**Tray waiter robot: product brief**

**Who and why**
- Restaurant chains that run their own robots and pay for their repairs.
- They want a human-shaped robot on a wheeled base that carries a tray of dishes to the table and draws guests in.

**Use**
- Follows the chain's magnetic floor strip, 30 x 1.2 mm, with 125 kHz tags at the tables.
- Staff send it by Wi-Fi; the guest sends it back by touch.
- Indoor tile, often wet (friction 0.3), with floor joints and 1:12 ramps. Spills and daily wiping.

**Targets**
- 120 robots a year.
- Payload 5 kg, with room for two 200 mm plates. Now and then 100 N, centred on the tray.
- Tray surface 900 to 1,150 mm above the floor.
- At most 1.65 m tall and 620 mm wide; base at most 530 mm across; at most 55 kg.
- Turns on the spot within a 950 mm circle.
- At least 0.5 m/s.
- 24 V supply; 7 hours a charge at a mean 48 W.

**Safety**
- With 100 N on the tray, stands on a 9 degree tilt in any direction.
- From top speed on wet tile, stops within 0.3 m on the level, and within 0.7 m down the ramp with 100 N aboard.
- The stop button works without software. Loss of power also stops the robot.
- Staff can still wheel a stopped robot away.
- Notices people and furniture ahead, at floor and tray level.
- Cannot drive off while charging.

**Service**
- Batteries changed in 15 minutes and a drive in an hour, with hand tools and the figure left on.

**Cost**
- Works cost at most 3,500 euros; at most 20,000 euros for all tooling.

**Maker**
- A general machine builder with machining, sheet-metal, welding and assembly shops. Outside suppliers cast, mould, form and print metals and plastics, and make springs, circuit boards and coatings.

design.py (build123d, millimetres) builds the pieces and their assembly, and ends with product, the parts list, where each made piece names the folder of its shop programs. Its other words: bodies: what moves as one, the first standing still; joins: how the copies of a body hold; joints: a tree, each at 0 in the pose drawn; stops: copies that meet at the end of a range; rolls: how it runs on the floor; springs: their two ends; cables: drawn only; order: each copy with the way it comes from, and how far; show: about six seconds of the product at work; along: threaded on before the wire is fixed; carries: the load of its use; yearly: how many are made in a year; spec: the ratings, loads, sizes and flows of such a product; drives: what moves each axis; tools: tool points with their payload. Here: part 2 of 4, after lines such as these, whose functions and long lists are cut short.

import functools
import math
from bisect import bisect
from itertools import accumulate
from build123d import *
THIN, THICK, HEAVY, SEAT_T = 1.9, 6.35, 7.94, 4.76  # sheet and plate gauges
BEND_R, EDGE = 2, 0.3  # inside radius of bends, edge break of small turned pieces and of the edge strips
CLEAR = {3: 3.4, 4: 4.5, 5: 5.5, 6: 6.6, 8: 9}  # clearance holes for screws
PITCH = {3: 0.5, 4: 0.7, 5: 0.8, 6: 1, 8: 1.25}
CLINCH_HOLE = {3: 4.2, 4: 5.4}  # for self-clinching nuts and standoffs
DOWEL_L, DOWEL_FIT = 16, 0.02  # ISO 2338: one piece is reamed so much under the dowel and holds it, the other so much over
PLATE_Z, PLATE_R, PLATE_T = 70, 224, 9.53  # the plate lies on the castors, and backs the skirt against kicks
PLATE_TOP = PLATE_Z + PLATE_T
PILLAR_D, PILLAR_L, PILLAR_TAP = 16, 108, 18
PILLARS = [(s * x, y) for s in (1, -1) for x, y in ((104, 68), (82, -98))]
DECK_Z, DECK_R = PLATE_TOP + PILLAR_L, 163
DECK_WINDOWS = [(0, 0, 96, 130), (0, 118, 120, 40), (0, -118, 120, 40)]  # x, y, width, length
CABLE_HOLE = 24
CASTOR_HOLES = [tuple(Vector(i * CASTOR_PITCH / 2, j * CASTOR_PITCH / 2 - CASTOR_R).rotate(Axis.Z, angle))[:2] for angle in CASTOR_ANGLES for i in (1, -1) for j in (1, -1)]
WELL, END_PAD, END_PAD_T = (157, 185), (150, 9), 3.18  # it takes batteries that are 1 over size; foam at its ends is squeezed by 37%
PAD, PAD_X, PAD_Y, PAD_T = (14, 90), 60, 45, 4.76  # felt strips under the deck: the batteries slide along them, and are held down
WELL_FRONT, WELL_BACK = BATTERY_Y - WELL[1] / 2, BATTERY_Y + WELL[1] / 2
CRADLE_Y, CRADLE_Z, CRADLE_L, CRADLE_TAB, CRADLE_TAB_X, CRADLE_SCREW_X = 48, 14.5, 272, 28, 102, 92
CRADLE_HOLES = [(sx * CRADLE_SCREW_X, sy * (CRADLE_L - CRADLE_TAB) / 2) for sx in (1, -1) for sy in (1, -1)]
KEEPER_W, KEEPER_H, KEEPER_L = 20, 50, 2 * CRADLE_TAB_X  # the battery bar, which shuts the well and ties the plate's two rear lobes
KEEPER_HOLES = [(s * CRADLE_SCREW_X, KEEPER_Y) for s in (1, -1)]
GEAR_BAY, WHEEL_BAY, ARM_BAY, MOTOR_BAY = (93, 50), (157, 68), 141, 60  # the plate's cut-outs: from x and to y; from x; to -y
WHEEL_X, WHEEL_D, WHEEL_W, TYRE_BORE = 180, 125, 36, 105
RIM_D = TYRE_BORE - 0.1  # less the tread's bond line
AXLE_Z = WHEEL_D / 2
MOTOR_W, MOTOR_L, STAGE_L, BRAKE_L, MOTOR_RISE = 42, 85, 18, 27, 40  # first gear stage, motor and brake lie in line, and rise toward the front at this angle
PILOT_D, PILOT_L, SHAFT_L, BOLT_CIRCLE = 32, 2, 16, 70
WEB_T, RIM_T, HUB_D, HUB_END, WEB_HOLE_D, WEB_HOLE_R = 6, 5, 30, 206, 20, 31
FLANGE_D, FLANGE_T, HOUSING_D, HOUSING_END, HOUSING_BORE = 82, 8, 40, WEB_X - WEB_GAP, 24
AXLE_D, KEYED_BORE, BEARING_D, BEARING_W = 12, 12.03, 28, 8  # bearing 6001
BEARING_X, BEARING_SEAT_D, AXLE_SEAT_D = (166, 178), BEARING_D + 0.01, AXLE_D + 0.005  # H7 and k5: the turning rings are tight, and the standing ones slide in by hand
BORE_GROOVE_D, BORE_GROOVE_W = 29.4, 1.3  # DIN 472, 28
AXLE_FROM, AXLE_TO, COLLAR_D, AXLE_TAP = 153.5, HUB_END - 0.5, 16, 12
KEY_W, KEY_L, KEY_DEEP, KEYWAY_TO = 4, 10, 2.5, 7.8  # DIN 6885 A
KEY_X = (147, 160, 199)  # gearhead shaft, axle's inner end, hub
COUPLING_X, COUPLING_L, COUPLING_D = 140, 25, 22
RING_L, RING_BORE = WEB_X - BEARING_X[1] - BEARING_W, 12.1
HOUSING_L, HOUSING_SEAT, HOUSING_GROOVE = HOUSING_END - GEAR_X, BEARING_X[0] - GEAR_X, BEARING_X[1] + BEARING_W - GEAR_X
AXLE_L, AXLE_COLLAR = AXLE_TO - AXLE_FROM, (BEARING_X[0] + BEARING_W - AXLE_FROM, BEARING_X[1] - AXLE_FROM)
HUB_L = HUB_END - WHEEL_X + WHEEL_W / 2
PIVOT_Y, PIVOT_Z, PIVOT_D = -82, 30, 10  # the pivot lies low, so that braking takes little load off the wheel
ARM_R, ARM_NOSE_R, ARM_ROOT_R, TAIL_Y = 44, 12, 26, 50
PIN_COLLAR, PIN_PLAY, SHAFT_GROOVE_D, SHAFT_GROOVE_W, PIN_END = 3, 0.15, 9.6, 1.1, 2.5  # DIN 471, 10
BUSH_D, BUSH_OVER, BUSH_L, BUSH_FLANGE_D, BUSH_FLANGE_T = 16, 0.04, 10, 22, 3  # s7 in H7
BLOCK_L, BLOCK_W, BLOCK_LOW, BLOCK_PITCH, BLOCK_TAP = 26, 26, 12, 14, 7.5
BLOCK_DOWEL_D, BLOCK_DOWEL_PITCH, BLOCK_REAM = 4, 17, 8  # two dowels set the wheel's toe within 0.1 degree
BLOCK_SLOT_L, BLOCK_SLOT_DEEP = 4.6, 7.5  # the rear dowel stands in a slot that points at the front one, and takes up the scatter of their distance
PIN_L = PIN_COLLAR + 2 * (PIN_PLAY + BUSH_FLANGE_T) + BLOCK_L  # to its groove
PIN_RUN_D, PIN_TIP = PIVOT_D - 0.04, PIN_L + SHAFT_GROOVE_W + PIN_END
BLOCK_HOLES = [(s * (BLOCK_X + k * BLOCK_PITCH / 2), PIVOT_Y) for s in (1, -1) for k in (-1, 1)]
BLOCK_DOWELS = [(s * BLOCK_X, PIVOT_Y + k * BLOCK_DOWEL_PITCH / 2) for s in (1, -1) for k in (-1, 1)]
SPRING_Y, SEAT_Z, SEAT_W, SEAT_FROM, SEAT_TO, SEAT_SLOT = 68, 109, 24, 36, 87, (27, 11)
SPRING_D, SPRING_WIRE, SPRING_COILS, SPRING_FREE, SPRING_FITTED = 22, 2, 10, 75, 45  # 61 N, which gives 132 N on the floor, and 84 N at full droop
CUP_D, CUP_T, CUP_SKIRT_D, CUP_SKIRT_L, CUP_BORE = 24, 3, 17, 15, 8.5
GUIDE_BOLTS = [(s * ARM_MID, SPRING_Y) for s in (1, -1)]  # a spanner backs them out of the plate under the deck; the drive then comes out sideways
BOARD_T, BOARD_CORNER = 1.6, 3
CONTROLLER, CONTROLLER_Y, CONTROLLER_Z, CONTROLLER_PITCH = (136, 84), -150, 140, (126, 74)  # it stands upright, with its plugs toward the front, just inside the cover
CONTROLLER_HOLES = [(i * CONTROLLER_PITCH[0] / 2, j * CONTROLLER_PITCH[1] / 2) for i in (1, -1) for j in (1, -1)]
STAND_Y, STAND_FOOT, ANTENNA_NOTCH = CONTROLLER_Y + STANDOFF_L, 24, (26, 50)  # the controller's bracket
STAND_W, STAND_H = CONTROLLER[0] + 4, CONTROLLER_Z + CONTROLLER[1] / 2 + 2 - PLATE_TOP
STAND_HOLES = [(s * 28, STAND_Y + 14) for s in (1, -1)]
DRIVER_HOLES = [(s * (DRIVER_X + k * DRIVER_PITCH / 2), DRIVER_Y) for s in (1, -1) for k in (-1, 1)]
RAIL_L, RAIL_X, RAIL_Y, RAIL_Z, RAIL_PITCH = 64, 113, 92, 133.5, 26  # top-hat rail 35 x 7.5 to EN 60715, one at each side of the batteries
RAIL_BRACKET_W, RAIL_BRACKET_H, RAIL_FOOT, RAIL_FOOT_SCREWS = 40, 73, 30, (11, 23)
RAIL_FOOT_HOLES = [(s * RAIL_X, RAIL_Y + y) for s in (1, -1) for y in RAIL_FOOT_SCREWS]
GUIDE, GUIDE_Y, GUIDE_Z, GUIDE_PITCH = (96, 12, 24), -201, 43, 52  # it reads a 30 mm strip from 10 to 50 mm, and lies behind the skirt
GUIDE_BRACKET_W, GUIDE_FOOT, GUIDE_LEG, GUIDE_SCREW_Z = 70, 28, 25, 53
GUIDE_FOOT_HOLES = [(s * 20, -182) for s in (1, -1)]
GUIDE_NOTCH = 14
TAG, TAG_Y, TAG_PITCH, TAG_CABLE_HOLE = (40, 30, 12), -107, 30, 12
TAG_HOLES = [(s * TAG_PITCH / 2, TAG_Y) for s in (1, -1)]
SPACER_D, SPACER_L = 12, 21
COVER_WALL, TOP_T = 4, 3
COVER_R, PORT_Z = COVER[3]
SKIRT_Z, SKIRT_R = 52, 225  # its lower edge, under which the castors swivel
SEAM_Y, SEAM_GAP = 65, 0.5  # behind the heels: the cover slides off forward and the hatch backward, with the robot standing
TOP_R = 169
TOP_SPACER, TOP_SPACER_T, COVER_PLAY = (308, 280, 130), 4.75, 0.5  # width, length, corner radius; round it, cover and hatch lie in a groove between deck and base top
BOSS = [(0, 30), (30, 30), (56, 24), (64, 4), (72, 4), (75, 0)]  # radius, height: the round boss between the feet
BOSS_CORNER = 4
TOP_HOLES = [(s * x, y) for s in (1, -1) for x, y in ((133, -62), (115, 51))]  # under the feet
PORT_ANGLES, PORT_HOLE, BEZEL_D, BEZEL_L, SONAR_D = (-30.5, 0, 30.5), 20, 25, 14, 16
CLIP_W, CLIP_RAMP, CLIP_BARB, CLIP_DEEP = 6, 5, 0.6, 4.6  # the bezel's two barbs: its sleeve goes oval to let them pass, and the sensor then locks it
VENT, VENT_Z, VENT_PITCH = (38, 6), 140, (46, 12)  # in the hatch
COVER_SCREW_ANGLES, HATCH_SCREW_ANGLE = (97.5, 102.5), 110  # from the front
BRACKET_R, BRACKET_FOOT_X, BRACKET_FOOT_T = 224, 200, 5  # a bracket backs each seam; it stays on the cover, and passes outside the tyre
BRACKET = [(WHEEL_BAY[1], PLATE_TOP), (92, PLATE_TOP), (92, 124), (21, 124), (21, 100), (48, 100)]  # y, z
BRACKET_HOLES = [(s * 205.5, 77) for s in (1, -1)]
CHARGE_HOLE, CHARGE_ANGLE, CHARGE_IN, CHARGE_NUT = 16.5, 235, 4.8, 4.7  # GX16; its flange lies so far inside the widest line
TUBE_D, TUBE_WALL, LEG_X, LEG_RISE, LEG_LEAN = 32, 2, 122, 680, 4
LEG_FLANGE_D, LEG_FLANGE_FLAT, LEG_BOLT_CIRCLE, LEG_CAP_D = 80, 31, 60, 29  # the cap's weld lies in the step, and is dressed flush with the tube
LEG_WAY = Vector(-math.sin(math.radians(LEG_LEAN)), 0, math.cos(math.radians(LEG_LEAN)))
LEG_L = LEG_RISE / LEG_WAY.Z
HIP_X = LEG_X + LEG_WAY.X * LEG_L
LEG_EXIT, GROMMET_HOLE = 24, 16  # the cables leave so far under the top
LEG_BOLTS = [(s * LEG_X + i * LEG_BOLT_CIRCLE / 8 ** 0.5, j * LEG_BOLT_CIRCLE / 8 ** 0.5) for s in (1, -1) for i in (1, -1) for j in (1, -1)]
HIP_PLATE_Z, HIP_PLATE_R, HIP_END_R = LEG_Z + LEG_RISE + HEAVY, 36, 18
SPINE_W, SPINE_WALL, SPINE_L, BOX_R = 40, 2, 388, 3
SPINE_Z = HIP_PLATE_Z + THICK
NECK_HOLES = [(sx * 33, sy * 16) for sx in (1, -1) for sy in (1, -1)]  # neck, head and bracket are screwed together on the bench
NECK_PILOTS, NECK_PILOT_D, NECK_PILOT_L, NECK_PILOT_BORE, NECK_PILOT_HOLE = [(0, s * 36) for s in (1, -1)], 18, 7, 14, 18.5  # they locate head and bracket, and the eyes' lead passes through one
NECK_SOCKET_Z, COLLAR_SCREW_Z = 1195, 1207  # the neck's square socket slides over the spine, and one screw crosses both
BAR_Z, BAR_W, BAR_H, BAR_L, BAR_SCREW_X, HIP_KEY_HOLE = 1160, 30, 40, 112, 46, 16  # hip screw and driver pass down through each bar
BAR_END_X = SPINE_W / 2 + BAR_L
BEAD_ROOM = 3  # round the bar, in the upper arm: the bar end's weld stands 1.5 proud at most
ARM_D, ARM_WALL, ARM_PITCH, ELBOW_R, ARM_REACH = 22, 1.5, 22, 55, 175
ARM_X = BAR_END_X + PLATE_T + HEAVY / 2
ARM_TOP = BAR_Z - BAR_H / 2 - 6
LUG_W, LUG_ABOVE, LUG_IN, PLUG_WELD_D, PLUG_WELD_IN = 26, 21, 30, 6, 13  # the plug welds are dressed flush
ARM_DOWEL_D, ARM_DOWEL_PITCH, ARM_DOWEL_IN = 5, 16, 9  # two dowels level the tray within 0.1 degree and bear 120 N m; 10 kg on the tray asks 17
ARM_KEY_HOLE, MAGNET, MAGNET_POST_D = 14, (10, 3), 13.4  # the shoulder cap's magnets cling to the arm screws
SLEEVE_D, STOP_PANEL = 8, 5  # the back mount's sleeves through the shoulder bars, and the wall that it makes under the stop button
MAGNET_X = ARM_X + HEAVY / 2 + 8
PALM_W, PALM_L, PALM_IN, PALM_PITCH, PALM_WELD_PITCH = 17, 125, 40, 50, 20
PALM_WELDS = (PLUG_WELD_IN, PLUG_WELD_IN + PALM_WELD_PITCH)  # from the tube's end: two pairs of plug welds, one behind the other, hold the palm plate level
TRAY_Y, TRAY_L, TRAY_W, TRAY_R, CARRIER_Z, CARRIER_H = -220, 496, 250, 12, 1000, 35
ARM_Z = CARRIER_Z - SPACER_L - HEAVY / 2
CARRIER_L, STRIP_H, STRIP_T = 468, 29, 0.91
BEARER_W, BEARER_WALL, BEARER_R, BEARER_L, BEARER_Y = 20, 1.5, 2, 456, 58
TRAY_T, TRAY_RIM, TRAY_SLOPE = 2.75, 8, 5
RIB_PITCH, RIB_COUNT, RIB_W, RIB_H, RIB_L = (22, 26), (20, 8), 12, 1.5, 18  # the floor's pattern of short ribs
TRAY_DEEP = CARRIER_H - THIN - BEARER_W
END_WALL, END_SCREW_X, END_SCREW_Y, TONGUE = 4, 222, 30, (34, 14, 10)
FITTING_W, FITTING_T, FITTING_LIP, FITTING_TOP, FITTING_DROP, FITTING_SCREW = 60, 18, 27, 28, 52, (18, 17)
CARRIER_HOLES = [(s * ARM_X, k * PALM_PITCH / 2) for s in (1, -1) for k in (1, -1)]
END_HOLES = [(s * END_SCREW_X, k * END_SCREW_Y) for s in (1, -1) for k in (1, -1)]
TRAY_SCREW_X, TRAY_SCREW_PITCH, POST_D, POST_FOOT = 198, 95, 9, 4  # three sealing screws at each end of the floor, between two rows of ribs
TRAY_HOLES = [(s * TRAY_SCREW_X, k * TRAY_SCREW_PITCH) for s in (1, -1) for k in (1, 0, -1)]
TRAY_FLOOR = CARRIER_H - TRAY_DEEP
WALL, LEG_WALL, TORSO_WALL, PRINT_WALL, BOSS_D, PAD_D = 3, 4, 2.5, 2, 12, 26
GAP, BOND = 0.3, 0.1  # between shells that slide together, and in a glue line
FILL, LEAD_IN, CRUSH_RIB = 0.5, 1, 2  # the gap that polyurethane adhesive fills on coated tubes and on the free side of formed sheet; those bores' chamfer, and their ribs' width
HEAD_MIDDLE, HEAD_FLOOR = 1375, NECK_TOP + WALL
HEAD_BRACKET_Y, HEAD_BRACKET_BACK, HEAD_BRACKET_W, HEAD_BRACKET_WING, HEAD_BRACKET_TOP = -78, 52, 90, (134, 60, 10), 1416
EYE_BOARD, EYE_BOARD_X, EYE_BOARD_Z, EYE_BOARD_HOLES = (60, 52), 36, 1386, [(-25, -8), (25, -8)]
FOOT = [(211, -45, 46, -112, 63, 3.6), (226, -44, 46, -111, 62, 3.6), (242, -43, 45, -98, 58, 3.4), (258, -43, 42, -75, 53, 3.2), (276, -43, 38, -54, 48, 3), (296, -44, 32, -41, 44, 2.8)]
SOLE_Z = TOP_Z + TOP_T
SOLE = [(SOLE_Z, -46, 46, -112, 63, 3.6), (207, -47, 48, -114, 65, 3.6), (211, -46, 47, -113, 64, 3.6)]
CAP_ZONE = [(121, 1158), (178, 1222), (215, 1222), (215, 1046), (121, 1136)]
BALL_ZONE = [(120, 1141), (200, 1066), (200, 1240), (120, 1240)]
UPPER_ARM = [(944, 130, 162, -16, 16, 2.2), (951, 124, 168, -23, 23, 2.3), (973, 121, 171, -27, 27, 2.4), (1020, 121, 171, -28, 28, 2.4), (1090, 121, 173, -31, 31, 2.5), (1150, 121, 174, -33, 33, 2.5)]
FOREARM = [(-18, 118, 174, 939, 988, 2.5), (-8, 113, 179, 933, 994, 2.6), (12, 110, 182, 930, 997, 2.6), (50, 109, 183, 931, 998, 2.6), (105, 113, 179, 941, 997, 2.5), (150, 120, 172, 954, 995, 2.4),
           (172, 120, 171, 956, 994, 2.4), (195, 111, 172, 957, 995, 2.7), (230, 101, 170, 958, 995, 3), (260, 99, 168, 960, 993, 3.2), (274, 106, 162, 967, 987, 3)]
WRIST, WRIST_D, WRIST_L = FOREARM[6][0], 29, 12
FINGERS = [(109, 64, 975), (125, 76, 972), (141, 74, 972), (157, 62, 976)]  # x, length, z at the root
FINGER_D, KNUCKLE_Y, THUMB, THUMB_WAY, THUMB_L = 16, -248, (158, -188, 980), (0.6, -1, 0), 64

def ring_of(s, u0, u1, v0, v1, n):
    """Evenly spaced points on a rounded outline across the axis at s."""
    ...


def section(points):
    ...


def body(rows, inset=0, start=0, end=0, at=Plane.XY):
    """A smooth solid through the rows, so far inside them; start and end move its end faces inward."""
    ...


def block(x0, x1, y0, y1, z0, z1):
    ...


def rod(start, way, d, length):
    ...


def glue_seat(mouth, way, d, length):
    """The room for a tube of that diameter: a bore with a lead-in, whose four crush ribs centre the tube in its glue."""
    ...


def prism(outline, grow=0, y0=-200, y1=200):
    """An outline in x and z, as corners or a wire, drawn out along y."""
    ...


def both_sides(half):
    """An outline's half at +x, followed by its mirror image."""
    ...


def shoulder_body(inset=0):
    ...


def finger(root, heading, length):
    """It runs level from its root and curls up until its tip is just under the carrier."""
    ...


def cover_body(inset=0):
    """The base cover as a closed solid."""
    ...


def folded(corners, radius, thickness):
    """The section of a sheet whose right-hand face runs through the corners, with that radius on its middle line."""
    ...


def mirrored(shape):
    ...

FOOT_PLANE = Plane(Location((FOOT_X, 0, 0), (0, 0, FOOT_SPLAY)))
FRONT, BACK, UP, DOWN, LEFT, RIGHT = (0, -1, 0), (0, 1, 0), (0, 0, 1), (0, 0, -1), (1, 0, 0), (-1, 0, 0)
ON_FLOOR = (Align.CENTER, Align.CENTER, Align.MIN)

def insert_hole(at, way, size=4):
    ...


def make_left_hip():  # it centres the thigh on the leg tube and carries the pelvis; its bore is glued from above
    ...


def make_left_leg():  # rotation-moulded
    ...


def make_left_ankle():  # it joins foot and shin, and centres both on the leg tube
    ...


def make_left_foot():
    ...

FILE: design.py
@functools.cache
def make_left_sole():  # a ring over the leg's flange, with a lip that enters the foot
    z, x0, x1, y0, y1, n = FOOT[0]
    def ring(inset, low, high):
        return Solid.extrude(Face(FOOT_PLANE * section(ring_of(low, x0 + inset, x1 - inset, y0 + inset, y1 - inset, n))), (0, 0, high - low))
    with BuildPart() as sole:
        add(body(SOLE, at=FOOT_PLANE))
        add(ring(PRINT_WALL + 2 * GAP, z - 1, z + 3))
        add(ring(2 * PRINT_WALL + 1, SOLE_Z - 1, z + 6), mode=Mode.SUBTRACT)
        add([rod((LEG_X, 0, SOLE_Z), UP, LEG_FLANGE_D + 1, 2), *(rod((x, y, SOLE_Z), UP, 12, 4) for x, y in TOP_HOLES[:2])], mode=Mode.SUBTRACT)
    return sole.part


@functools.cache
def make_left_upper_arm():
    inner = BALL_ZONE[0][0]
    seat, below = 1064, UPPER_ARM[0][0] - 1
    collar = block(100, 200, -50, 50, seat, seat + 8)
    with BuildPart() as arm:
        add(shoulder_body(WALL + BOND) & prism(BALL_ZONE))
        add(body(UPPER_ARM))
        add(((shoulder_body(WALL + PRINT_WALL + 0.3) & prism(BALL_ZONE, -PRINT_WALL - 1)) + body(UPPER_ARM, PRINT_WALL, start=WALL)) - collar, mode=Mode.SUBTRACT)
        add([glue_seat((ARM_X, 0, z), UP, ARM_D, 20) for z in (UPPER_ARM[0][0], seat)], mode=Mode.SUBTRACT)  # bonded on the arm tube
        add(block(ARM_X - HEAVY / 2 - FILL, ARM_X + HEAVY / 2 + FILL, -LUG_W / 2 - FILL, LUG_W / 2 + FILL, below, seat + 10), mode=Mode.SUBTRACT)  # lets the lug pass
        add(block(ARM_X - ARM_D / 2 - 1, ARM_X + ARM_D / 2 + 1, -50, 0, below, ARM_Z + ELBOW_R / 2), mode=Mode.SUBTRACT)  # lets its bend out
        with BuildSketch(Plane.YZ.offset(inner - 1)):  # it passes over the bar end and its weld
            with Locations((0, BAR_Z)):
                RectangleRounded(BAR_W + 2 * BEAD_ROOM, BAR_H + 2 * BEAD_ROOM, BOX_R)
        extrude(amount=BAR_END_X + BEAD_ROOM - inner + 1, mode=Mode.SUBTRACT)
        add([rod((ARM_X + 4, 0, BAR_Z + k * ARM_PITCH / 2), LEFT, ARM_KEY_HOLE, 60) for k in (1, -1)], mode=Mode.SUBTRACT)  # to reach the screws; under the cap
    return arm.part


@functools.cache
def make_left_shoulder_cap():  # it pulls off, and bares the arm screws
    posts = [(MAGNET_X + 1, 0, BAR_Z + k * ARM_PITCH / 2) for k in (1, -1)]
    with BuildPart() as cap:
        add(shoulder_body() & prism(CAP_ZONE))
        add(shoulder_body(WALL), mode=Mode.SUBTRACT)
        add(body(UPPER_ARM, -GAP), mode=Mode.SUBTRACT)
        add([rod(post, LEFT, MAGNET_POST_D, 60) & shoulder_body(WALL / 2) for post in posts])
        add([rod(post, LEFT, MAGNET[0] + 2 * BOND, MAGNET[1] - 1 + BOND) for post in posts], mode=Mode.SUBTRACT)
    return cap.part


@functools.cache
def make_left_forearm():
    fork = max(r[2] for r in UPPER_ARM[:4]) - ARM_X + 2 * GAP
    with BuildPart() as arm:
        add(body(FOREARM, at=Plane.XZ))
        split(bisect_by=Plane.XZ.offset(WRIST), keep=Keep.BOTTOM)
        add(body(FOREARM, PRINT_WALL, start=52, end=FOREARM[-1][0] - WRIST + WRIST_L / 2, at=Plane.XZ), mode=Mode.SUBTRACT)
        with BuildSketch(Plane.XY.offset(UPPER_ARM[0][0] - 1)):  # the elbow's fork round the upper arm
            with Locations((ARM_X, 21)):
                RectangleRounded(2 * fork, 100, 19)
        extrude(amount=70, mode=Mode.SUBTRACT)
        add(rod((ARM_X, -WRIST, ARM_Z), BACK, WRIST_D + 2 * GAP, WRIST_L + 1), mode=Mode.SUBTRACT)
        add(block(ARM_X - ARM_D / 2 - FILL, ARM_X + ARM_D / 2 + FILL, -56, 0, ARM_Z - ARM_D / 2 - 1, ARM_Z + 19), mode=Mode.SUBTRACT)  # its cheeks are bonded to the arm tube's bend
        add(block(ARM_X - ARM_D / 2 - FILL, ARM_X + ARM_D / 2 + FILL, -38, 0, ARM_Z, ARM_Z + 40), mode=Mode.SUBTRACT)
    return arm.part


@functools.cache
def make_left_hand():  # palm up; its spigot centres the forearm on the arm tube
    with BuildPart() as hand:
        add(body(FOREARM, at=Plane.XZ))
        split(bisect_by=Plane.XZ.offset(WRIST), keep=Keep.TOP)
        add(rod((ARM_X, -WRIST, ARM_Z), BACK, WRIST_D, WRIST_L))
        chamfer(hand.edges().sort_by(Axis.Y)[-1], 1)
        add([finger((x, KNUCKLE_Y, z), ((x - 133) / 300, -1, 0), length) for x, length, z in FINGERS])
        add(finger(THUMB, THUMB_WAY, THUMB_L))
        add(body(FOREARM, PRINT_WALL, start=WRIST + WALL - FOREARM[0][0], end=10, at=Plane.XZ), mode=Mode.SUBTRACT)
        add(glue_seat((ARM_X, WRIST_L - WRIST, ARM_Z), FRONT, ARM_D, 2 * WRIST_L), mode=Mode.SUBTRACT)
        add([rod((ARM_X, TRAY_Y + y, ARM_Z), UP, SPACER_D + 2 * GAP, 30) for _, y in CARRIER_HOLES[:2]], mode=Mode.SUBTRACT)
    return hand.part


def right_of(make_left):
    with BuildPart() as right:
        add(mirrored(make_left()))
    return right.part


def make_right_hip():
    return right_of(make_left_hip)


def make_right_leg():
    return right_of(make_left_leg)


def make_right_ankle():
    return right_of(make_left_ankle)


def make_right_foot():
    return right_of(make_left_foot)


def make_right_sole():
    return right_of(make_left_sole)


def make_right_upper_arm():
    return right_of(make_left_upper_arm)


def make_right_shoulder_cap():
    return right_of(make_left_shoulder_cap)


def make_right_forearm():
    return right_of(make_left_forearm)


def make_right_hand():
    return right_of(make_left_hand)


# ---- Base cover and its fittings
def radial(angle, r):
    """A place on the cover's widest line, at an angle from the front, with z pointing out."""
    return Rot(0, 0, angle) * Location((0, -r, PORT_Z), (90, 0, 0))


COVER_SCREWS = [radial(s * angle, COVER_R) for s in (1, -1) for angle in COVER_SCREW_ANGLES]
HATCH_SCREWS = [radial(s * HATCH_SCREW_ANGLE, COVER_R) for s in (1, -1)]
BRACKET_INSERTS = [radial(s * angle, COVER_R - COVER_WALL - BOND) for s in (1, -1) for angle in (*COVER_SCREW_ANGLES, HATCH_SCREW_ANGLE)]
PORTS = [radial(angle, COVER_R) for angle in PORT_ANGLES]
COVER_HOLES = [*((place, PORT_HOLE) for place in PORTS), *((place, CLEAR[4]) for place in COVER_SCREWS)]
HATCH_HOLES = [(radial(CHARGE_ANGLE, COVER_R), CHARGE_HOLE), *((place, CLEAR[4]) for place in HATCH_SCREWS)]
VENTS = [(i * VENT_PITCH[0], VENT_Z + j * VENT_PITCH[1]) for j in (-1, 0, 1) for i in (-1, 0, 1)]


def top_opening(side):
    """What the top spacer takes from the cover (-1) or the hatch (1); it runs on straight past the seam."""
    width, length, radius = TOP_SPACER
    with BuildSketch(mode=Mode.PRIVATE) as opening:
        with Locations((0, -side * SEAM_Y)):
            RectangleRounded(width + 2 * COVER_PLAY, length + 2 * (COVER_PLAY + SEAM_Y), radius + COVER_PLAY)
    return opening.sketch


def cover_shell(side, holes):
    """The base's shell before (-1) or behind (1) the seam."""
    with BuildPart(mode=Mode.PRIVATE) as shell:
        add(cover_body())
        add(cover_body(COVER_WALL), mode=Mode.SUBTRACT)
        split(bisect_by=Plane.XY.offset(SKIRT_Z))
        split(bisect_by=Plane((0, SEAM_Y + side * SEAM_GAP / 2, 0), z_dir=(0, side, 0)))
        add(rod((0, 0, SKIRT_Z), UP, 2 * (SKIRT_R - COVER_WALL), 5), mode=Mode.SUBTRACT)  # the trimmed edge is deburred
        with BuildSketch(Plane.XY.offset(DECK_Z)):
            add(top_opening(side))
        extrude(amount=20, mode=Mode.SUBTRACT)
        for place, d in holes:
            with Locations(place):
                Hole(d / 2, 10)
    return shell.part


def make_base_cover():
    with BuildPart() as cover:
        add(cover_shell(-1, COVER_HOLES))
    return cover.part


@functools.cache
def make_left_cover_bracket():  # it holds cover and hatch flush, and stands on the bottom plate
    (front, low), (back, _) = BRACKET[:2]
    with BuildPart() as bracket:
        with BuildSketch(Plane.YZ):
            Polygon(*BRACKET, align=None)
        extrude(amount=COVER_R)
        add(rod((0, 0, 0), UP, 2 * BRACKET_R, DECK_Z), mode=Mode.SUBTRACT)
        add(block(BRACKET_FOOT_X, COVER_R, front, back, low, low + BRACKET_FOOT_T))
        add(cover_body(COVER_WALL), mode=Mode.INTERSECT)
        add(rod((*BRACKET_HOLES[0], low), UP, CLEAR[4], BRACKET_FOOT_T), mode=Mode.SUBTRACT)
        add([place * insert_hole((0, 0, 1), DOWN) for place in BRACKET_INSERTS[:3]], mode=Mode.SUBTRACT)
    return bracket.part


def make_right_cover_bracket():
    return right_of(make_left_cover_bracket)


def make_top_spacer():  # cut from ABS sheet; it carries the base top
    with BuildPart() as spacer:
        with BuildSketch() as blank:
            RectangleRounded(*TOP_SPACER)
            with GridLocations(2 * LEG_X, 0, 2, 1):
                Circle(LEG_FLANGE_D / 2 + 1, mode=Mode.SUBTRACT)
            fillet([v for v in blank.vertices() if abs(v.X) > LEG_X], 2)
            with Locations(*TOP_HOLES):
                Circle(CLEAR[5] / 2, mode=Mode.SUBTRACT)
        extrude(amount=TOP_SPACER_T)
    return spacer.part


def base_top_section(edge=TOP_R):
    return folded([*BOSS, (edge, 0)], BOSS_CORNER, TOP_T)


def make_base_top():  # formed from black ABS
    with BuildPart() as top:
        with BuildSketch(Plane.XZ):
            add(base_top_section())
        revolve(axis=Axis.Z)
        with Locations(*((s * LEG_X, 0) for s in (1, -1))):
            Hole(LEG_FLANGE_D / 2 + 1)
        with Locations(*TOP_HOLES):
            Hole(CLEAR[5] / 2)
    return top.part


def make_sensor_bezel():
    with BuildPart() as bezel:
        Cylinder(BEZEL_D / 2, 2, align=ON_FLOOR)
        fillet(bezel.edges().sort_by(Axis.Z)[-1], 1.5)
        with BuildSketch():
            Circle(PORT_HOLE / 2 - BOND)
        extrude(amount=-BEZEL_L)
        chamfer(bezel.edges().sort_by(Axis.Z)[0], 0.5)
        r, ledge = PORT_HOLE / 2 - BOND, -CLIP_DEEP
        with BuildSketch(Plane.XZ, mode=Mode.PRIVATE) as barb:
            Polygon((r - 1, ledge), (r - 1, ledge - CLIP_RAMP), (r - 0.2, ledge - CLIP_RAMP), (r + CLIP_BARB, ledge - 0.6), (r + CLIP_BARB, ledge), align=None)
        add(Solid.revolve(barb.sketch.face(), 360, Axis.Z) & block(-PORT_HOLE, PORT_HOLE, -CLIP_W / 2, CLIP_W / 2, -BEZEL_L, 0))
        Hole(SONAR_D / 2 + BOND)
    return bezel.part


def make_hatch():  # the cover's back, rotation-moulded like it
    with BuildPart() as hatch:
        add(cover_shell(1, HATCH_HOLES))
        with BuildSketch(Plane.XZ):  # vents for batteries and drivers
            with Locations(*VENTS):
                SlotOverall(*VENT)
        extrude(amount=-260, mode=Mode.SUBTRACT)
    return hatch.part


# ---- Tray and carrier, about the middle of the carrier's underside
def tray_pan(inset=0):
    """All that lies above the tray's underside (inset 0) or its top side (inset TRAY_T)."""
    floor, rim = TRAY_FLOOR + inset, CARRIER_H + inset
    lean = inset * math.tan(math.atan2(TRAY_DEEP, TRAY_SLOPE) / 2)
    with BuildPart(mode=Mode.PRIVATE) as pan:
        for z, less in ((floor, TRAY_RIM + TRAY_SLOPE + lean), (rim, TRAY_RIM + lean)):
            with BuildSketch(Plane.XY.offset(z)):
                RectangleRounded(TRAY_L - 2 * less, TRAY_W - 2 * less, TRAY_R + 12 - less)
        loft()
        fillet(pan.edges().group_by(Axis.Z)[0], 6 - inset)
        with Locations((0, 0, rim)):
            Box(TRAY_L + 40, TRAY_W + 40, 10, align=ON_FLOOR)
        fillet(pan.faces().filter_by(Plane.XY).sort_by(Axis.Z)[1].inner_wires()[0].edges(), 2 + inset)
        for z, less in ((floor, 0), (floor + RIB_H, 4)):
            with BuildSketch(Plane.XY.offset(z)):
                SlotOverall(RIB_L - 2 * less, RIB_W - 2 * less, rotation=90)
        rib = loft(mode=Mode.PRIVATE)
        with GridLocations(*RIB_PITCH, *RIB_COUNT):
            add(rib, mode=Mode.SUBTRACT)
    return pan.part


def make_tray():  # formed from black ABS
    under, over = tray_pan(), tray_pan(TRAY_T)
    with BuildPart() as tray:
        with BuildSketch():
            RectangleRounded(TRAY_L, TRAY_W, TRAY_R)
        extrude(amount=CARRIER_H + TRAY_T + 1)
        add(under, mode=Mode.INTERSECT)
        add(over, mode=Mode.SUBTRACT)
        with Locations(*TRAY_HOLES):
            Hole(CLEAR[3] / 2)
    return tray.part


def make_carrier():
    with BuildPart() as carrier:
        with BuildSketch(Plane.YZ):
            add(folded([(-TRAY_W / 2, CARRIER_H), (-TRAY_W / 2, 0), (TRAY_W / 2, 0), (TRAY_W / 2, CARRIER_H)], BEND_R + THIN / 2, THIN))
        extrude(amount=CARRIER_L / 2, both=True)
        with Locations(*CARRIER_HOLES):
            Hole(CLEAR[6] / 2)
        with Locations(*END_HOLES):
            Hole(CLEAR[4] / 2)
    return carrier.part


def make_edge_strip():
    with BuildPart() as strip:
        with BuildSketch():
            RectangleRounded(CARRIER_L, STRIP_H, 1)
        extrude(amount=STRIP_T)
        fillet(strip.faces().sort_by(Axis.Z)[-1].edges(), EDGE)  # brushed round: guests' hands meet this edge
    return strip.part


def box_tube(w, h, wall, length, r=BOX_R):
    with BuildPart() as tube:
        with BuildSketch():
            RectangleRounded(w, h, r)
            RectangleRounded(w - 2 * wall, h - 2 * wall, r - wall, mode=Mode.SUBTRACT)
        extrude(amount=length)
    return tube.part


def make_bearer():  # it carries the tray's floor
    return box_tube(BEARER_W, BEARER_W, BEARER_WALL, BEARER_L, BEARER_R)


def make_carrier_end():  # the black end wall with its two corners
    with BuildPart() as end:
        with BuildSketch():
            RectangleRounded(TRAY_L, TRAY_W + 2 * STRIP_T, TRAY_R)
            RectangleRounded(TRAY_L - 2 * END_WALL, TRAY_W + 2 * STRIP_T - 2 * END_WALL, TRAY_R - END_WALL, mode=Mode.SUBTRACT)
        extrude(amount=CARRIER_H)
        with BuildSketch():
            RectangleRounded(TRAY_L, TRAY_W + 2 * STRIP_T, TRAY_R)
        extrude(amount=PRINT_WALL + 0.5)
        split(bisect_by=Plane.YZ.offset(CARRIER_L / 2))
        add([block(TRAY_L / 2 - 1 - TONGUE[0], TRAY_L / 2 - 1, y - TONGUE[1] / 2, y + TONGUE[1] / 2, THIN, THIN + TONGUE[2]) for _, y in END_HOLES[:2]])
        add([insert_hole((x, y, THIN), UP) for x, y in END_HOLES[:2]], mode=Mode.SUBTRACT)
        for x, y in TRAY_HOLES[:3]:
            add([block(x, TRAY_L / 2 - 1, y - POST_D / 2 + 1, y + POST_D / 2 - 1, THIN, THIN + POST_FOOT), rod((x, y, THIN), UP, POST_D, TRAY_FLOOR - THIN)])
            add(insert_hole((x, y, TRAY_FLOOR), DOWN, 3), mode=Mode.SUBTRACT)
        add([rod((TRAY_L / 2, s * FITTING_SCREW[0], FITTING_SCREW[1]), RIGHT, CLEAR[4], END_WALL) for s in (1, -1)], mode=Mode.SUBTRACT)
    return end.part


def make_end_fitting():  # a handle; origin on the carrier end's face
    with BuildPart() as fitting:
        with BuildSketch(Plane.XZ) as side:
            Polygon((0, FITTING_TOP), (0, 0), (-END_WALL, 0), (-END_WALL, -FITTING_DROP), (FITTING_T, -FITTING_DROP), (FITTING_T, FITTING_TOP - 5), (FITTING_LIP, FITTING_TOP - 4), (FITTING_LIP, FITTING_TOP), align=None)
            fillet([v for v in side.vertices() if v.X > 0 or v.Y < 0], 1.5)
        extrude(amount=FITTING_W / 2, both=True)
        add(block(WALL - END_WALL, FITTING_T - WALL, WALL - FITTING_W / 2, FITTING_W / 2 - WALL, -FITTING_DROP, -WALL), mode=Mode.SUBTRACT)
        add([insert_hole((0, s * FITTING_SCREW[0], FITTING_SCREW[1]), LEFT) for s in (1, -1)], mode=Mode.SUBTRACT)
    return fitting.part


# ---- Chassis: laser-cut, drilled and powder-coated
PLATE_TAPS = {4: DRIVER_HOLES + STAND_HOLES + RAIL_FOOT_HOLES + GUIDE_FOOT_HOLES + TAG_HOLES + BRACKET_HOLES, 6: CASTOR_HOLES + [(x, CRADLE_Y + y) for x, y in CRADLE_HOLES] + KEEPER_HOLES, 8: GUIDE_BOLTS}
DECK_TAPS, LEG_FLANGE_TAPS = {5: TOP_HOLES}, {8: [(x - LEG_X, y) for x, y in LEG_BOLTS[:4]]}
HIP_HOLES = [(s * HIP_X, 0) for s in (1, -1)]
BAR_END_TAPS, ARM_DOWELS = {8: [(0, k * ARM_PITCH / 2) for k in (1, -1)]}, [(k * ARM_DOWEL_PITCH / 2, 0) for k in (1, -1)]
PALM_TAPS = {6: [(0, TRAY_Y + y) for _, y in CARRIER_HOLES[:2]]}
CAP_TAPS = {8: [(0, 0)]}
COUNTERSINK_D = 18  # ISO 10642 M8


def tap(taps):
    for size, spots in taps.items():
        with Locations(*spots):
            Hole(size / 2)


def bottom_plate_blank():
    with BuildSketch(mode=Mode.PRIVATE) as blank:
        Circle(PLATE_R)
        Polygon((GEAR_BAY[0], -MOTOR_BAY), (ARM_BAY, -MOTOR_BAY), (ARM_BAY, -WHEEL_BAY[1]), (PLATE_R + 5, -WHEEL_BAY[1]), (PLATE_R + 5, WHEEL_BAY[1]), WHEEL_BAY, (WHEEL_BAY[0], GEAR_BAY[1]), GEAR_BAY, align=None, mode=Mode.SUBTRACT)
        split(bisect_by=Plane.YZ)
        mirror(about=Plane.YZ)
        with Locations((0, WELL_FRONT + PLATE_R)):  # the well is open to the back
            Rectangle(WELL[0], 2 * PLATE_R, mode=Mode.SUBTRACT)
        fillet([v for v in blank.vertices() if abs(v.X) > 1 and abs(v.Y - WELL_FRONT) > 1], 4)
        fillet([v for v in blank.vertices() if abs(v.X) > 1 and abs(v.Y - WELL_FRONT) < 1], 1.5)
        with Locations((0, -PLATE_R)):  # for the guide sensor's cable
            SlotCenterToCenter(2 * (PLATE_R + GUIDE_Y - GUIDE[1] / 2), GUIDE_NOTCH, rotation=90, mode=Mode.SUBTRACT)
        for spots, d in ((PILLARS, CLEAR[8]), ([(0, TAG_Y)], TAG_CABLE_HOLE)):
            with Locations(*spots):
                Circle(d / 2, mode=Mode.SUBTRACT)
    return blank.sketch

def make_bottom_plate():
    with BuildPart() as plate:
        extrude(bottom_plate_blank(), PLATE_T, dir=UP)
        tap(PLATE_TAPS)
        with Locations(*BLOCK_HOLES):
            Hole(CLEAR[5] / 2)
        with Locations(*BLOCK_DOWELS):
            Hole((BLOCK_DOWEL_D - DOWEL_FIT) / 2)
    return plate.part


def deck_blank():
    with BuildSketch(mode=Mode.PRIVATE) as blank:
        Circle(DECK_R)
        Rectangle(TOP_SPACER[0], 3 * DECK_R, mode=Mode.INTERSECT)  # the cover slides past these flats
        for x, y, w, length in DECK_WINDOWS:
            with Locations((x, y)):
                RectangleRounded(w, length, 15, mode=Mode.SUBTRACT)
        with GridLocations(2 * LEG_X, 0, 2, 1):
            Circle(CABLE_HOLE / 2, mode=Mode.SUBTRACT)
    return blank.sketch


def make_deck():
    with BuildPart() as deck:
        extrude(deck_blank(), HEAVY, dir=UP)
        tap(DECK_TAPS)
        with Locations(*LEG_BOLTS):  # the legs are screwed on from below
            Hole(CLEAR[8] / 2)
        with Locations(*((x, y, HEAVY) for x, y in PILLARS)):
            CounterSinkHole(CLEAR[8] / 2, COUNTERSINK_D / 2, counter_sink_angle=90)
    return deck.part


def make_pillar():
    with BuildPart() as pillar:
        Cylinder(PILLAR_D / 2, PILLAR_L, align=ON_FLOOR)
        chamfer(pillar.edges().filter_by(GeomType.CIRCLE), 0.5)
        with Locations(Pos(0, 0, PILLAR_L), Rot(180, 0, 0)):
            blind_thread(8, PILLAR_TAP)
    return pillar.part


def blind_reamed(d, depth, deep):
    """A hole to size down from the current places, with the drilled hole under it."""
    core = (round(d) - 0.2) / 2
    add(Solid.revolve(Face(Wire.make_polygon([(0, 0, 0), (d / 2, 0, 0), (d / 2, 0, -depth), (core, 0, -depth), (core, 0, -deep), (0, 0, -deep - 0.6 * core)])), 360, Axis.Z), mode=Mode.SUBTRACT)


def blind_thread(size, depth):
    """A tapped hole down from the current places, with its core hole and the drill's point."""
    core, deep = (size - PITCH[size]) / 2, depth + 2 * PITCH[size]
    add(Solid.revolve(Face(Wire.make_polygon([(0, 0, 0), (size / 2, 0, 0), (size / 2, 0, -depth), (core, 0, -depth), (core, 0, -deep), (0, 0, -deep - 0.6 * core)])), 360, Axis.Z), mode=Mode.SUBTRACT)


def make_battery_cradle():  # a hat section, open at both ends; its walls stiffen the bottom plate along the well
    x, top = WELL[0] / 2 + THIN, PLATE_Z - CRADLE_Z - THIN
    with BuildPart() as cradle:
        with BuildSketch(Plane.XZ):
            add(folded([(-CRADLE_TAB_X, top), (-x, top), (-x, 0), (x, 0), (x, top), (CRADLE_TAB_X, top)], BEND_R + THIN / 2, THIN))
        extrude(amount=CRADLE_L / 2, both=True)
        add(block(-CRADLE_TAB_X, CRADLE_TAB_X, CRADLE_TAB - CRADLE_L / 2, CRADLE_L / 2 - CRADLE_TAB, top - BEND_R - THIN, top + THIN), mode=Mode.SUBTRACT)
        add([rod((x, y, top), UP, CLEAR[6], THIN) for x, y in CRADLE_HOLES], mode=Mode.SUBTRACT)
    return cradle.part


def make_battery_pad():
    with BuildPart() as pad:
        with BuildSketch():
            SlotOverall(*PAD[::-1], rotation=90)
        extrude(amount=PAD_T)
    return pad.part


def make_end_pad():
    with BuildPart() as pad:
        with BuildSketch():
            RectangleRounded(*END_PAD, 2)
        extrude(amount=END_PAD_T)
    return pad.part


def angle_section(height, foot):
    """A bracket's section in y and z: its upright stands just before y = 0, and its foot runs along +y."""
    return folded([(-THIN, height), (-THIN, 0), (foot, 0)], BEND_R + THIN / 2, THIN)


def make_battery_bar():  # sawn from flat bar; origin in the middle of its underside
    with BuildPart() as bar:
        Box(KEEPER_L, KEEPER_W, KEEPER_H, align=ON_FLOOR)
        with Locations(*((x, 0) for x, _ in KEEPER_HOLES)):
            Hole(CLEAR[6] / 2)
    return bar.part


def make_rail_bracket():  # origin under the upright's back face
    with BuildPart() as bracket:
        with BuildSketch(Plane.YZ):
            add(angle_section(RAIL_BRACKET_H, RAIL_FOOT))
        extrude(amount=RAIL_BRACKET_W / 2, both=True)
        add([rod((0, y, 0), UP, CLEAR[4], THIN) for y in RAIL_FOOT_SCREWS], mode=Mode.SUBTRACT)
        add([rod((s * RAIL_PITCH / 2, 0, RAIL_Z - PLATE_TOP), FRONT, CLINCH_HOLE[4], THIN) for s in (1, -1)], mode=Mode.SUBTRACT)
    return bracket.part


def make_controller_bracket():  # origin under the upright, on the foot's side; its x is the board's
    edge, middle = STAND_W / 2, CONTROLLER_Z - PLATE_TOP
    with BuildPart() as bracket:
        with BuildSketch(Plane.YZ):
            add(angle_section(STAND_H, STAND_FOOT))
        extrude(amount=edge, both=True)
        with BuildSketch(Plane.XZ):  # no metal lies behind the antenna
            with Locations((edge, middle)):
                RectangleRounded(2 * ANTENNA_NOTCH[0], ANTENNA_NOTCH[1], 4)
        extrude(amount=THIN, mode=Mode.SUBTRACT)
        add([rod((x, y - STAND_Y, 0), UP, CLEAR[4], THIN) for x, y in STAND_HOLES], mode=Mode.SUBTRACT)
        add([rod((x, 0, middle + z), FRONT, CLINCH_HOLE[3], THIN) for x, z in CONTROLLER_HOLES], mode=Mode.SUBTRACT)
    return bracket.part


def make_guide_bracket():  # aluminium, so that it leaves the strip's field alone; origin at the top of its front face
    with BuildPart() as bracket:
        with BuildSketch(Plane.YZ):
            add(folded([(GUIDE_FOOT, 0), (0, 0), (0, -GUIDE_LEG)], BEND_R + THIN / 2, THIN))
        extrude(amount=GUIDE_BRACKET_W / 2, both=True)
        add([rod((x, y - GUIDE_Y, 0), DOWN, CLEAR[4], THIN) for x, y in GUIDE_FOOT_HOLES], mode=Mode.SUBTRACT)
        add([rod((s * GUIDE_PITCH / 2, 0, GUIDE_SCREW_Z - PLATE_Z), BACK, CLEAR[4], THIN) for s in (1, -1)], mode=Mode.SUBTRACT)
    return bracket.part


def sleeve(d, bore, length, edge=EDGE):
    with BuildPart() as part:
        Cylinder(d / 2, length, align=ON_FLOOR)
        Hole(bore / 2)
        if edge:
            chamfer(part.edges().filter_by(GeomType.CIRCLE), edge)
    return part.part


def make_spacer():  # in the palms, and over the tag reader
    return sleeve(SPACER_D, CLEAR[6], SPACER_L)


# ---- Drive; round pieces lie along z, which is the robot's x
def swing_arm_blank():
    """Its x is the robot's y, from the axle; its y is the height above the axle."""
    pivot, seat = (PIVOT_Y, PIVOT_Z - AXLE_Z), SEAT_Z - AXLE_Z
    with BuildSketch(mode=Mode.PRIVATE) as blank:
        Circle(ARM_R)
        with Locations(pivot):
            Circle(ARM_NOSE_R)
        Polygon((PIVOT_Y, pivot[1] - ARM_NOSE_R), (0, -ARM_ROOT_R), (0, ARM_ROOT_R - 6), (PIVOT_Y - 3, pivot[1] + ARM_NOSE_R - 0.4), align=None)
        Polygon((0, 21), (32, 21), (TAIL_Y, seat - 6), (TAIL_Y, seat), (0, seat), align=None)
        Circle(HOUSING_D / 2 + 0.2, mode=Mode.SUBTRACT)
        with Locations(pivot):
            Circle(PIVOT_D / 2 + 0.1, mode=Mode.SUBTRACT)
    return blank.sketch


def make_swing_arm():
    with BuildPart() as arm:
        extrude(swing_arm_blank(), THICK, dir=UP)
        with PolarLocations(BOLT_CIRCLE / 2, 4, 45 - MOTOR_RISE):
            Hole(CLEAR[5] / 2)
    return arm.part


def make_spring_seat():  # origin on the guide bolt
    with BuildPart() as seat:
        with BuildSketch():
            with Locations((0, (SEAT_FROM + SEAT_TO) / 2 - SPRING_Y)):
                RectangleRounded(SEAT_W, SEAT_TO - SEAT_FROM, 3)
            SlotOverall(*SEAT_SLOT, rotation=90, mode=Mode.SUBTRACT)
        extrude(amount=SEAT_T)
    return seat.part


def turned(outline):
    with BuildPart(mode=Mode.PRIVATE) as part:
        with BuildSketch(Plane.XZ):
            Polygon(*outline, align=None)
        revolve(axis=Axis.Z)
    return part.part


def make_pivot_pin():  # welded in the swing arm; origin on the arm's outer face
    r, end = PIN_RUN_D / 2, PIN_TIP
    with BuildPart() as pin:
        add(turned([(0, -THICK), (PIVOT_D / 2 - 0.5, -THICK), (PIVOT_D / 2, 0.5 - THICK), (PIVOT_D / 2, 0), (COLLAR_D / 2, 0), (COLLAR_D / 2, PIN_COLLAR), (r, PIN_COLLAR), (r, end - 0.5), (r - 0.5, end), (0, end)]))
        add(Pos(0, 0, PIN_L) * sleeve(PIVOT_D + 2, SHAFT_GROOVE_D, SHAFT_GROOVE_W, 0), mode=Mode.SUBTRACT)
    return pin.part


def make_pivot_block():  # origin in the middle of its bore, which runs along x
    top = PLATE_Z - PIVOT_Z
    with BuildPart() as pivot:
        add(block(-BLOCK_L / 2, BLOCK_L / 2, -BLOCK_W / 2, BLOCK_W / 2, -BLOCK_LOW, top))
        with Locations(Plane.YZ):
            Cylinder(BUSH_D / 2, BLOCK_L, mode=Mode.SUBTRACT)  # H7
        chamfer(pivot.edges().filter_by(GeomType.CIRCLE), 0.5)
        with Locations(*((k * BLOCK_PITCH / 2, 0, top) for k in (1, -1))):
            blind_thread(5, BLOCK_TAP)
        for k, depth in ((-1, BLOCK_REAM), (1, BLOCK_SLOT_DEEP)):
            with Locations((0, k * BLOCK_DOWEL_PITCH / 2, top)):
                blind_reamed(BLOCK_DOWEL_D + DOWEL_FIT, depth, BLOCK_REAM + 1)
        with BuildSketch(Plane.XY.offset(top)):
            with Locations((0, BLOCK_DOWEL_PITCH / 2)):
                SlotOverall(BLOCK_SLOT_L, BLOCK_DOWEL_D + DOWEL_FIT, rotation=90)
        extrude(amount=-BLOCK_SLOT_DEEP, mode=Mode.SUBTRACT)
    return pivot.part


def make_bearing_housing():  # origin on the gearhead's face
    length, seat = HOUSING_L, HOUSING_SEAT
    with BuildPart() as housing:
        add(turned([(PILOT_D / 2 + 0.5, 0), (FLANGE_D / 2 - 0.5, 0), (FLANGE_D / 2, 0.5), (FLANGE_D / 2, FLANGE_T), (HOUSING_D / 2, FLANGE_T), (HOUSING_D / 2, length - 1), (HOUSING_D / 2 - 1, length), (BEARING_SEAT_D / 2 + 0.5, length),
                    (BEARING_SEAT_D / 2, length - 0.5), (BEARING_SEAT_D / 2, seat), (HOUSING_BORE / 2, seat), (HOUSING_BORE / 2, PILOT_L + 0.5), (PILOT_D / 2, PILOT_L + 0.5), (PILOT_D / 2, 0.5)]))  # the register is H7
        add(rod((0, 0, HOUSING_GROOVE), UP, BORE_GROOVE_D, BORE_GROOVE_W), mode=Mode.SUBTRACT)
        with PolarLocations(BOLT_CIRCLE / 2, 4, 45):
            Hole(CLEAR[5] / 2)
    return housing.part


def keyway(z):
    """The seat of a key in a 12 mm shaft, on its +x side."""
    with BuildSketch(Plane.YZ.offset(AXLE_D / 2 - KEY_DEEP), mode=Mode.PRIVATE) as slot:
        with Locations((0, z)):
            SlotOverall(KEY_L, KEY_W, rotation=90)
    return Solid.extrude(slot.sketch.face(), (KEY_W, 0, 0))


def make_axle():  # origin at its inner end
    r, length, collar = AXLE_SEAT_D / 2, AXLE_L, AXLE_COLLAR
    with BuildPart() as axle:
        add(turned([(0, 0), (r - 0.5, 0), (r, 0.5), (r, collar[0]), (COLLAR_D / 2, collar[0]), (COLLAR_D / 2, collar[1]), (r, collar[1]), (r, length - 0.5), (r - 0.5, length), (0, length)]))
        with Locations((0, 0, length)):
            blind_thread(5, AXLE_TAP)
        add([keyway(x - AXLE_FROM) for x in KEY_X[1:]], mode=Mode.SUBTRACT)
    return axle.part


def keyed_bore(length):
    return rod((0, 0, 0), UP, KEYED_BORE, length) + block(0, KEYWAY_TO, -KEY_W / 2, KEY_W / 2, 0, length)


def make_coupling():
    with BuildPart() as coupling:
        add(sleeve(COUPLING_D, KEYED_BORE, COUPLING_L))
        add(keyed_bore(COUPLING_L), mode=Mode.SUBTRACT)
        add(rod((0, 0, KEY_X[1] - COUPLING_X), RIGHT, 4, COUPLING_D), mode=Mode.SUBTRACT)  # set screw M4
    return coupling.part


def make_hub_ring():  # between the outer bearing and the hub
    return sleeve(COLLAR_D, RING_BORE, RING_L)


def make_wheel_hub():  # dished, so that the bearings lie under the tread; origin at its inner rim
    length, web, r = HUB_L, WHEEL_W - WEB_T, RIM_D / 2
    with BuildPart() as hub:
        add(turned([(r - RIM_T, 0), (r - 1, 0), (r, 1), (r, WHEEL_W - 1), (r - 1, WHEEL_W), (HUB_D / 2, WHEEL_W), (HUB_D / 2, length - 1), (HUB_D / 2 - 1, length),
                    (AXLE_D / 2 + EDGE, length), (AXLE_D / 2, length - EDGE), (AXLE_D / 2, web + EDGE), (AXLE_D / 2 + EDGE, web), (r - RIM_T, web)]))
        add(keyed_bore(length), mode=Mode.SUBTRACT)
        with PolarLocations(WEB_HOLE_R, 6, 30):
            Hole(WEB_HOLE_D / 2)
    return hub.part


def make_spring():
    return sleeve(SPRING_D, SPRING_D - 2 * SPRING_WIRE, SPRING_FITTED, 0)


def make_spring_cup():  # its skirt guides the spring and carries the upper buffer
    r, skirt = CUP_BORE / 2, CUP_SKIRT_D / 2
    with BuildPart() as cup:
        add(turned([(r, -CUP_SKIRT_L), (skirt - 0.3, -CUP_SKIRT_L), (skirt, 0.3 - CUP_SKIRT_L), (skirt, 0), (CUP_D / 2, 0), (CUP_D / 2, CUP_T), (r, CUP_T)]))
    return cup.part


# ---- Frame of the figure: welded steel
def make_leg_tube():  # mitred at both ends, so that it leans toward -x
    with BuildPart() as tube:
        with BuildSketch(Plane.XY.offset(-5)):
            Circle(TUBE_D / 2)
            Circle(TUBE_D / 2 - TUBE_WALL, mode=Mode.SUBTRACT)
        extrude(amount=LEG_L + 10)
        level = (-LEG_WAY.X, 0, LEG_WAY.Z)
        split(bisect_by=Plane((0, 0, 0), z_dir=level))
        split(bisect_by=Plane((0, 0, LEG_L), z_dir=level), keep=Keep.BOTTOM)
        add(rod((0, 0, LEG_L - LEG_EXIT), RIGHT, GROMMET_HOLE, TUBE_D), mode=Mode.SUBTRACT)
    return tube.part


def make_leg_flange():
    with BuildPart() as flange:
        Cylinder(LEG_FLANGE_D / 2, HEAVY, align=ON_FLOOR)
        split(bisect_by=Plane.YZ.offset(LEG_FLANGE_FLAT), keep=Keep.BOTTOM)  # the cover slides past this flat
        Hole(CABLE_HOLE / 2)
        tap(LEG_FLANGE_TAPS)
    return flange.part


def make_leg_cap():  # its top and the hip plate's faces round the screws are masked, so that the screws clamp bare steel
    with BuildPart() as cap:
        Cylinder(LEG_CAP_D / 2, HEAVY, align=ON_FLOOR)
        tap(CAP_TAPS)
    return cap.part


def hip_plate_outline(grow=0):
    with BuildSketch(mode=Mode.PRIVATE) as outline:
        lean = math.asin((HIP_PLATE_R - HIP_END_R) / HIP_X)
        big, small = ((c + (r + grow) * math.sin(lean), (r + grow) * math.cos(lean)) for c, r in ((0, HIP_PLATE_R), (HIP_X, HIP_END_R)))
        with BuildLine():
            RadiusArc((0, HIP_PLATE_R + grow), big, HIP_PLATE_R + grow)
            Line(big, small)
            RadiusArc(small, (HIP_X + HIP_END_R + grow, 0), HIP_END_R + grow)
            mirror(about=Plane.YZ)
            mirror(about=Plane.XZ)
        make_face()
    return outline.sketch


def make_hip_plate():
    with BuildPart() as plate:
        extrude(hip_plate_outline(), THICK, dir=UP)
        Hole(CABLE_HOLE / 2 + 2)  # the spine drains here
        with Locations(*HIP_HOLES):
            Hole(CLEAR[8] / 2)
    return plate.part


def make_spine():
    with BuildPart() as spine:
        add(box_tube(SPINE_W, SPINE_W, SPINE_WALL, SPINE_L))
        add(rod((0, SPINE_W, COLLAR_SCREW_Z - SPINE_Z), FRONT, CLEAR[5], 2 * SPINE_W), mode=Mode.SUBTRACT)
    return spine.part


def make_shoulder_bar():  # along z from the spine; x is the robot's y
    with BuildPart() as bar:
        add(box_tube(BAR_W, BAR_H, SPINE_WALL, BAR_L))
        add([rod((0, 0, BAR_SCREW_X - SPINE_W / 2), way, d, BAR_W) for way, d in ((RIGHT, CLEAR[4]), (LEFT, SLEEVE_D + 0.5))], mode=Mode.SUBTRACT)
        add(rod((0, BAR_H, HIP_X - SPINE_W / 2), FRONT, HIP_KEY_HOLE, 2 * BAR_H), mode=Mode.SUBTRACT)
    return bar.part


def make_bar_end():  # welded with a 2 mm bead; then it is tapped and reamed, square to the hip plate, and its face is masked
    with BuildPart() as end:
        with BuildSketch():
            RectangleRounded(BAR_W - 1, BAR_H - 1, BOX_R)
        extrude(amount=PLATE_T)
        tap(BAR_END_TAPS)
        with Locations(*ARM_DOWELS):
            Hole((ARM_DOWEL_D - DOWEL_FIT) / 2)
    return end.part


ARM_DROP = ARM_TOP - ARM_Z


def make_arm_tube():  # down from the shoulder, then forward
    with BuildPart() as tube:
        with BuildLine(Plane.YZ) as path:
            FilletPolyline((0, 0), (0, -ARM_DROP), (-ARM_REACH, -ARM_DROP), radius=ELBOW_R)
        with BuildSketch():
            Circle(ARM_D / 2)
            Circle(ARM_D / 2 - ARM_WALL, mode=Mode.SUBTRACT)
        sweep(path=path.line)
        add(rod((0, ARM_D, -PLUG_WELD_IN), FRONT, PLUG_WELD_D, 2 * ARM_D), mode=Mode.SUBTRACT)  # for the plug welds of the lug
        add([rod((ARM_D, back - ARM_REACH, -ARM_DROP), RIGHT, PLUG_WELD_D, 2 * ARM_D) for back in PALM_WELDS], mode=Mode.SUBTRACT)  # and of the palm plate
    return tube.part


def make_arm_lug():  # welded in the arm tube, in a jig that holds it by its dowel holes and the palm plate level; both faces are masked. Its y is the height
    shoulder = ARM_TOP - BAR_Z
    with BuildPart() as lug:
        with BuildSketch() as blank:
            Polygon(*both_sides([(PALM_W / 2, shoulder - LUG_IN), (PALM_W / 2, shoulder), (LUG_W / 2, shoulder), (LUG_W / 2, LUG_ABOVE)]), align=None)
            fillet([v for v in blank.vertices() if abs(v.Y - shoulder) > 1], 3)
        extrude(amount=HEAVY, dir=UP)
        with Locations(*BAR_END_TAPS[8]):
            Hole(CLEAR[8] / 2)
        with Locations(*ARM_DOWELS):
            Hole((ARM_DOWEL_D + DOWEL_FIT) / 2)
    return lug.part


def make_palm_plate():  # its end is welded in the arm tube; origin under the shoulder
    with BuildPart() as plate:
        with BuildSketch():
            with Locations((0, PALM_IN - ARM_REACH - PALM_L / 2)):
                RectangleRounded(PALM_W, PALM_L, 3)
        extrude(amount=HEAVY)
        tap(PALM_TAPS)
    return plate.part


EYE_STANDOFFS = [(s * EYE_BOARD_X + x, EYE_BOARD_Z + z) for s in (1, -1) for x, z in EYE_BOARD_HOLES]
HEAD_CABLE_Z = 1338
HEAD_BRACKET_HOLES = [(EYE_STANDOFFS, CLINCH_HOLE[3]), ([(0, HEAD_CABLE_Z)], GROMMET_HOLE)]
HEAD_FOOT_HOLES = [(NECK_PILOTS, NECK_PILOT_HOLE), (NECK_HOLES, CLINCH_HOLE[4])]


def make_head_bracket():  # origin on the head's floor
    top = HEAD_BRACKET_TOP - HEAD_FLOOR
    with BuildPart() as bracket:
        with BuildSketch(Plane.YZ):
            add(folded([(HEAD_BRACKET_Y, top), (HEAD_BRACKET_Y, 0), (HEAD_BRACKET_BACK, 0)], BEND_R + THIN / 2, THIN))
        extrude(amount=HEAD_BRACKET_W / 2, both=True)
        with BuildSketch(Plane.XZ.offset(-HEAD_BRACKET_Y)):
            with Locations((0, top - HEAD_BRACKET_WING[1] / 2)):
                RectangleRounded(*HEAD_BRACKET_WING)
        extrude(amount=-THIN)
        add([rod((x, y, 0), UP, d, THIN) for spots, d in HEAD_FOOT_HOLES for x, y in spots], mode=Mode.SUBTRACT)
        for spots, d in HEAD_BRACKET_HOLES:
            add([rod((x, HEAD_BRACKET_Y, z - HEAD_FLOOR), BACK, d, THIN) for x, z in spots], mode=Mode.SUBTRACT)
    return bracket.part


# ---- Boards
def board(size, holes):
    with BuildPart() as part:
        with BuildSketch():
            RectangleRounded(*size, BOARD_CORNER)
            with Locations(*holes):
                Circle(3.2 / 2, mode=Mode.SUBTRACT)
        extrude(amount=BOARD_T)
    return part.part


def make_controller():
    return board(CONTROLLER, CONTROLLER_HOLES)


def make_eye_board():
    return board(EYE_BOARD, EYE_BOARD_HOLES)


# ---- Catalogue units
EXTERNAL_CIRCLIP_T = 1  # ring thickness
EXTERNAL_CIRCLIP_LUG = 3.3  # height of the lugs, across the ring
EXTERNAL_CIRCLIP_B = 1.8  # ring's width opposite the gap
EXTERNAL_CIRCLIP_HOLE = 1.5  # plier holes
EXTERNAL_CIRCLIP_WIDE = 3.0  # width of a lug, along the ring
EXTERNAL_CIRCLIP_GROOVE = 9.6  # groove diameter
EXTERNAL_CIRCLIP_GAP = 2.4  # gap between the lugs, fitted


def make_external_circlip_ring():
    inner = EXTERNAL_CIRCLIP_GROOVE / 2  # it sits on the groove's floor
    across = EXTERNAL_CIRCLIP_GAP / 2 + EXTERNAL_CIRCLIP_WIDE / 2  # from the middle to a plier hole
    with BuildPart() as ring:
        with BuildSketch() as flat:
            with Locations((0, 0.2 * EXTERNAL_CIRCLIP_B)):
                Circle(inner + 0.8 * EXTERNAL_CIRCLIP_B)  # off centre: the ring thins towards its lugs
            with Locations((-across, -0.6 * inner), (across, -0.6 * inner)):
                Rectangle(EXTERNAL_CIRCLIP_WIDE, inner + EXTERNAL_CIRCLIP_LUG, align=(Align.CENTER, Align.MAX))
            Circle(inner + EXTERNAL_CIRCLIP_LUG, mode=Mode.INTERSECT)
            Circle(inner, mode=Mode.SUBTRACT)
            Rectangle(EXTERNAL_CIRCLIP_GAP, inner + 2 * EXTERNAL_CIRCLIP_LUG, align=(Align.CENTER, Align.MAX), mode=Mode.SUBTRACT)
            fillet(flat.vertices(), 0.15 * EXTERNAL_CIRCLIP_B)
            down = math.sqrt((inner + EXTERNAL_CIRCLIP_LUG - EXTERNAL_CIRCLIP_HOLE) ** 2 - across**2)
            with Locations((-across, -down), (across, -down)):
                Circle(EXTERNAL_CIRCLIP_HOLE / 2, mode=Mode.SUBTRACT)  # for the pliers
        extrude(amount=EXTERNAL_CIRCLIP_T)
    return ring.part


INTERNAL_CIRCLIP_T = 1.2  # ring thickness
INTERNAL_CIRCLIP_LUG = 4.8  # height of the lugs, across the ring
INTERNAL_CIRCLIP_B = 2.9  # ring's width opposite the gap
INTERNAL_CIRCLIP_HOLE = 2  # plier holes
INTERNAL_CIRCLIP_GROOVE = 29.4  # groove diameter
INTERNAL_CIRCLIP_GAP = 5.4  # gap between the lugs, fitted
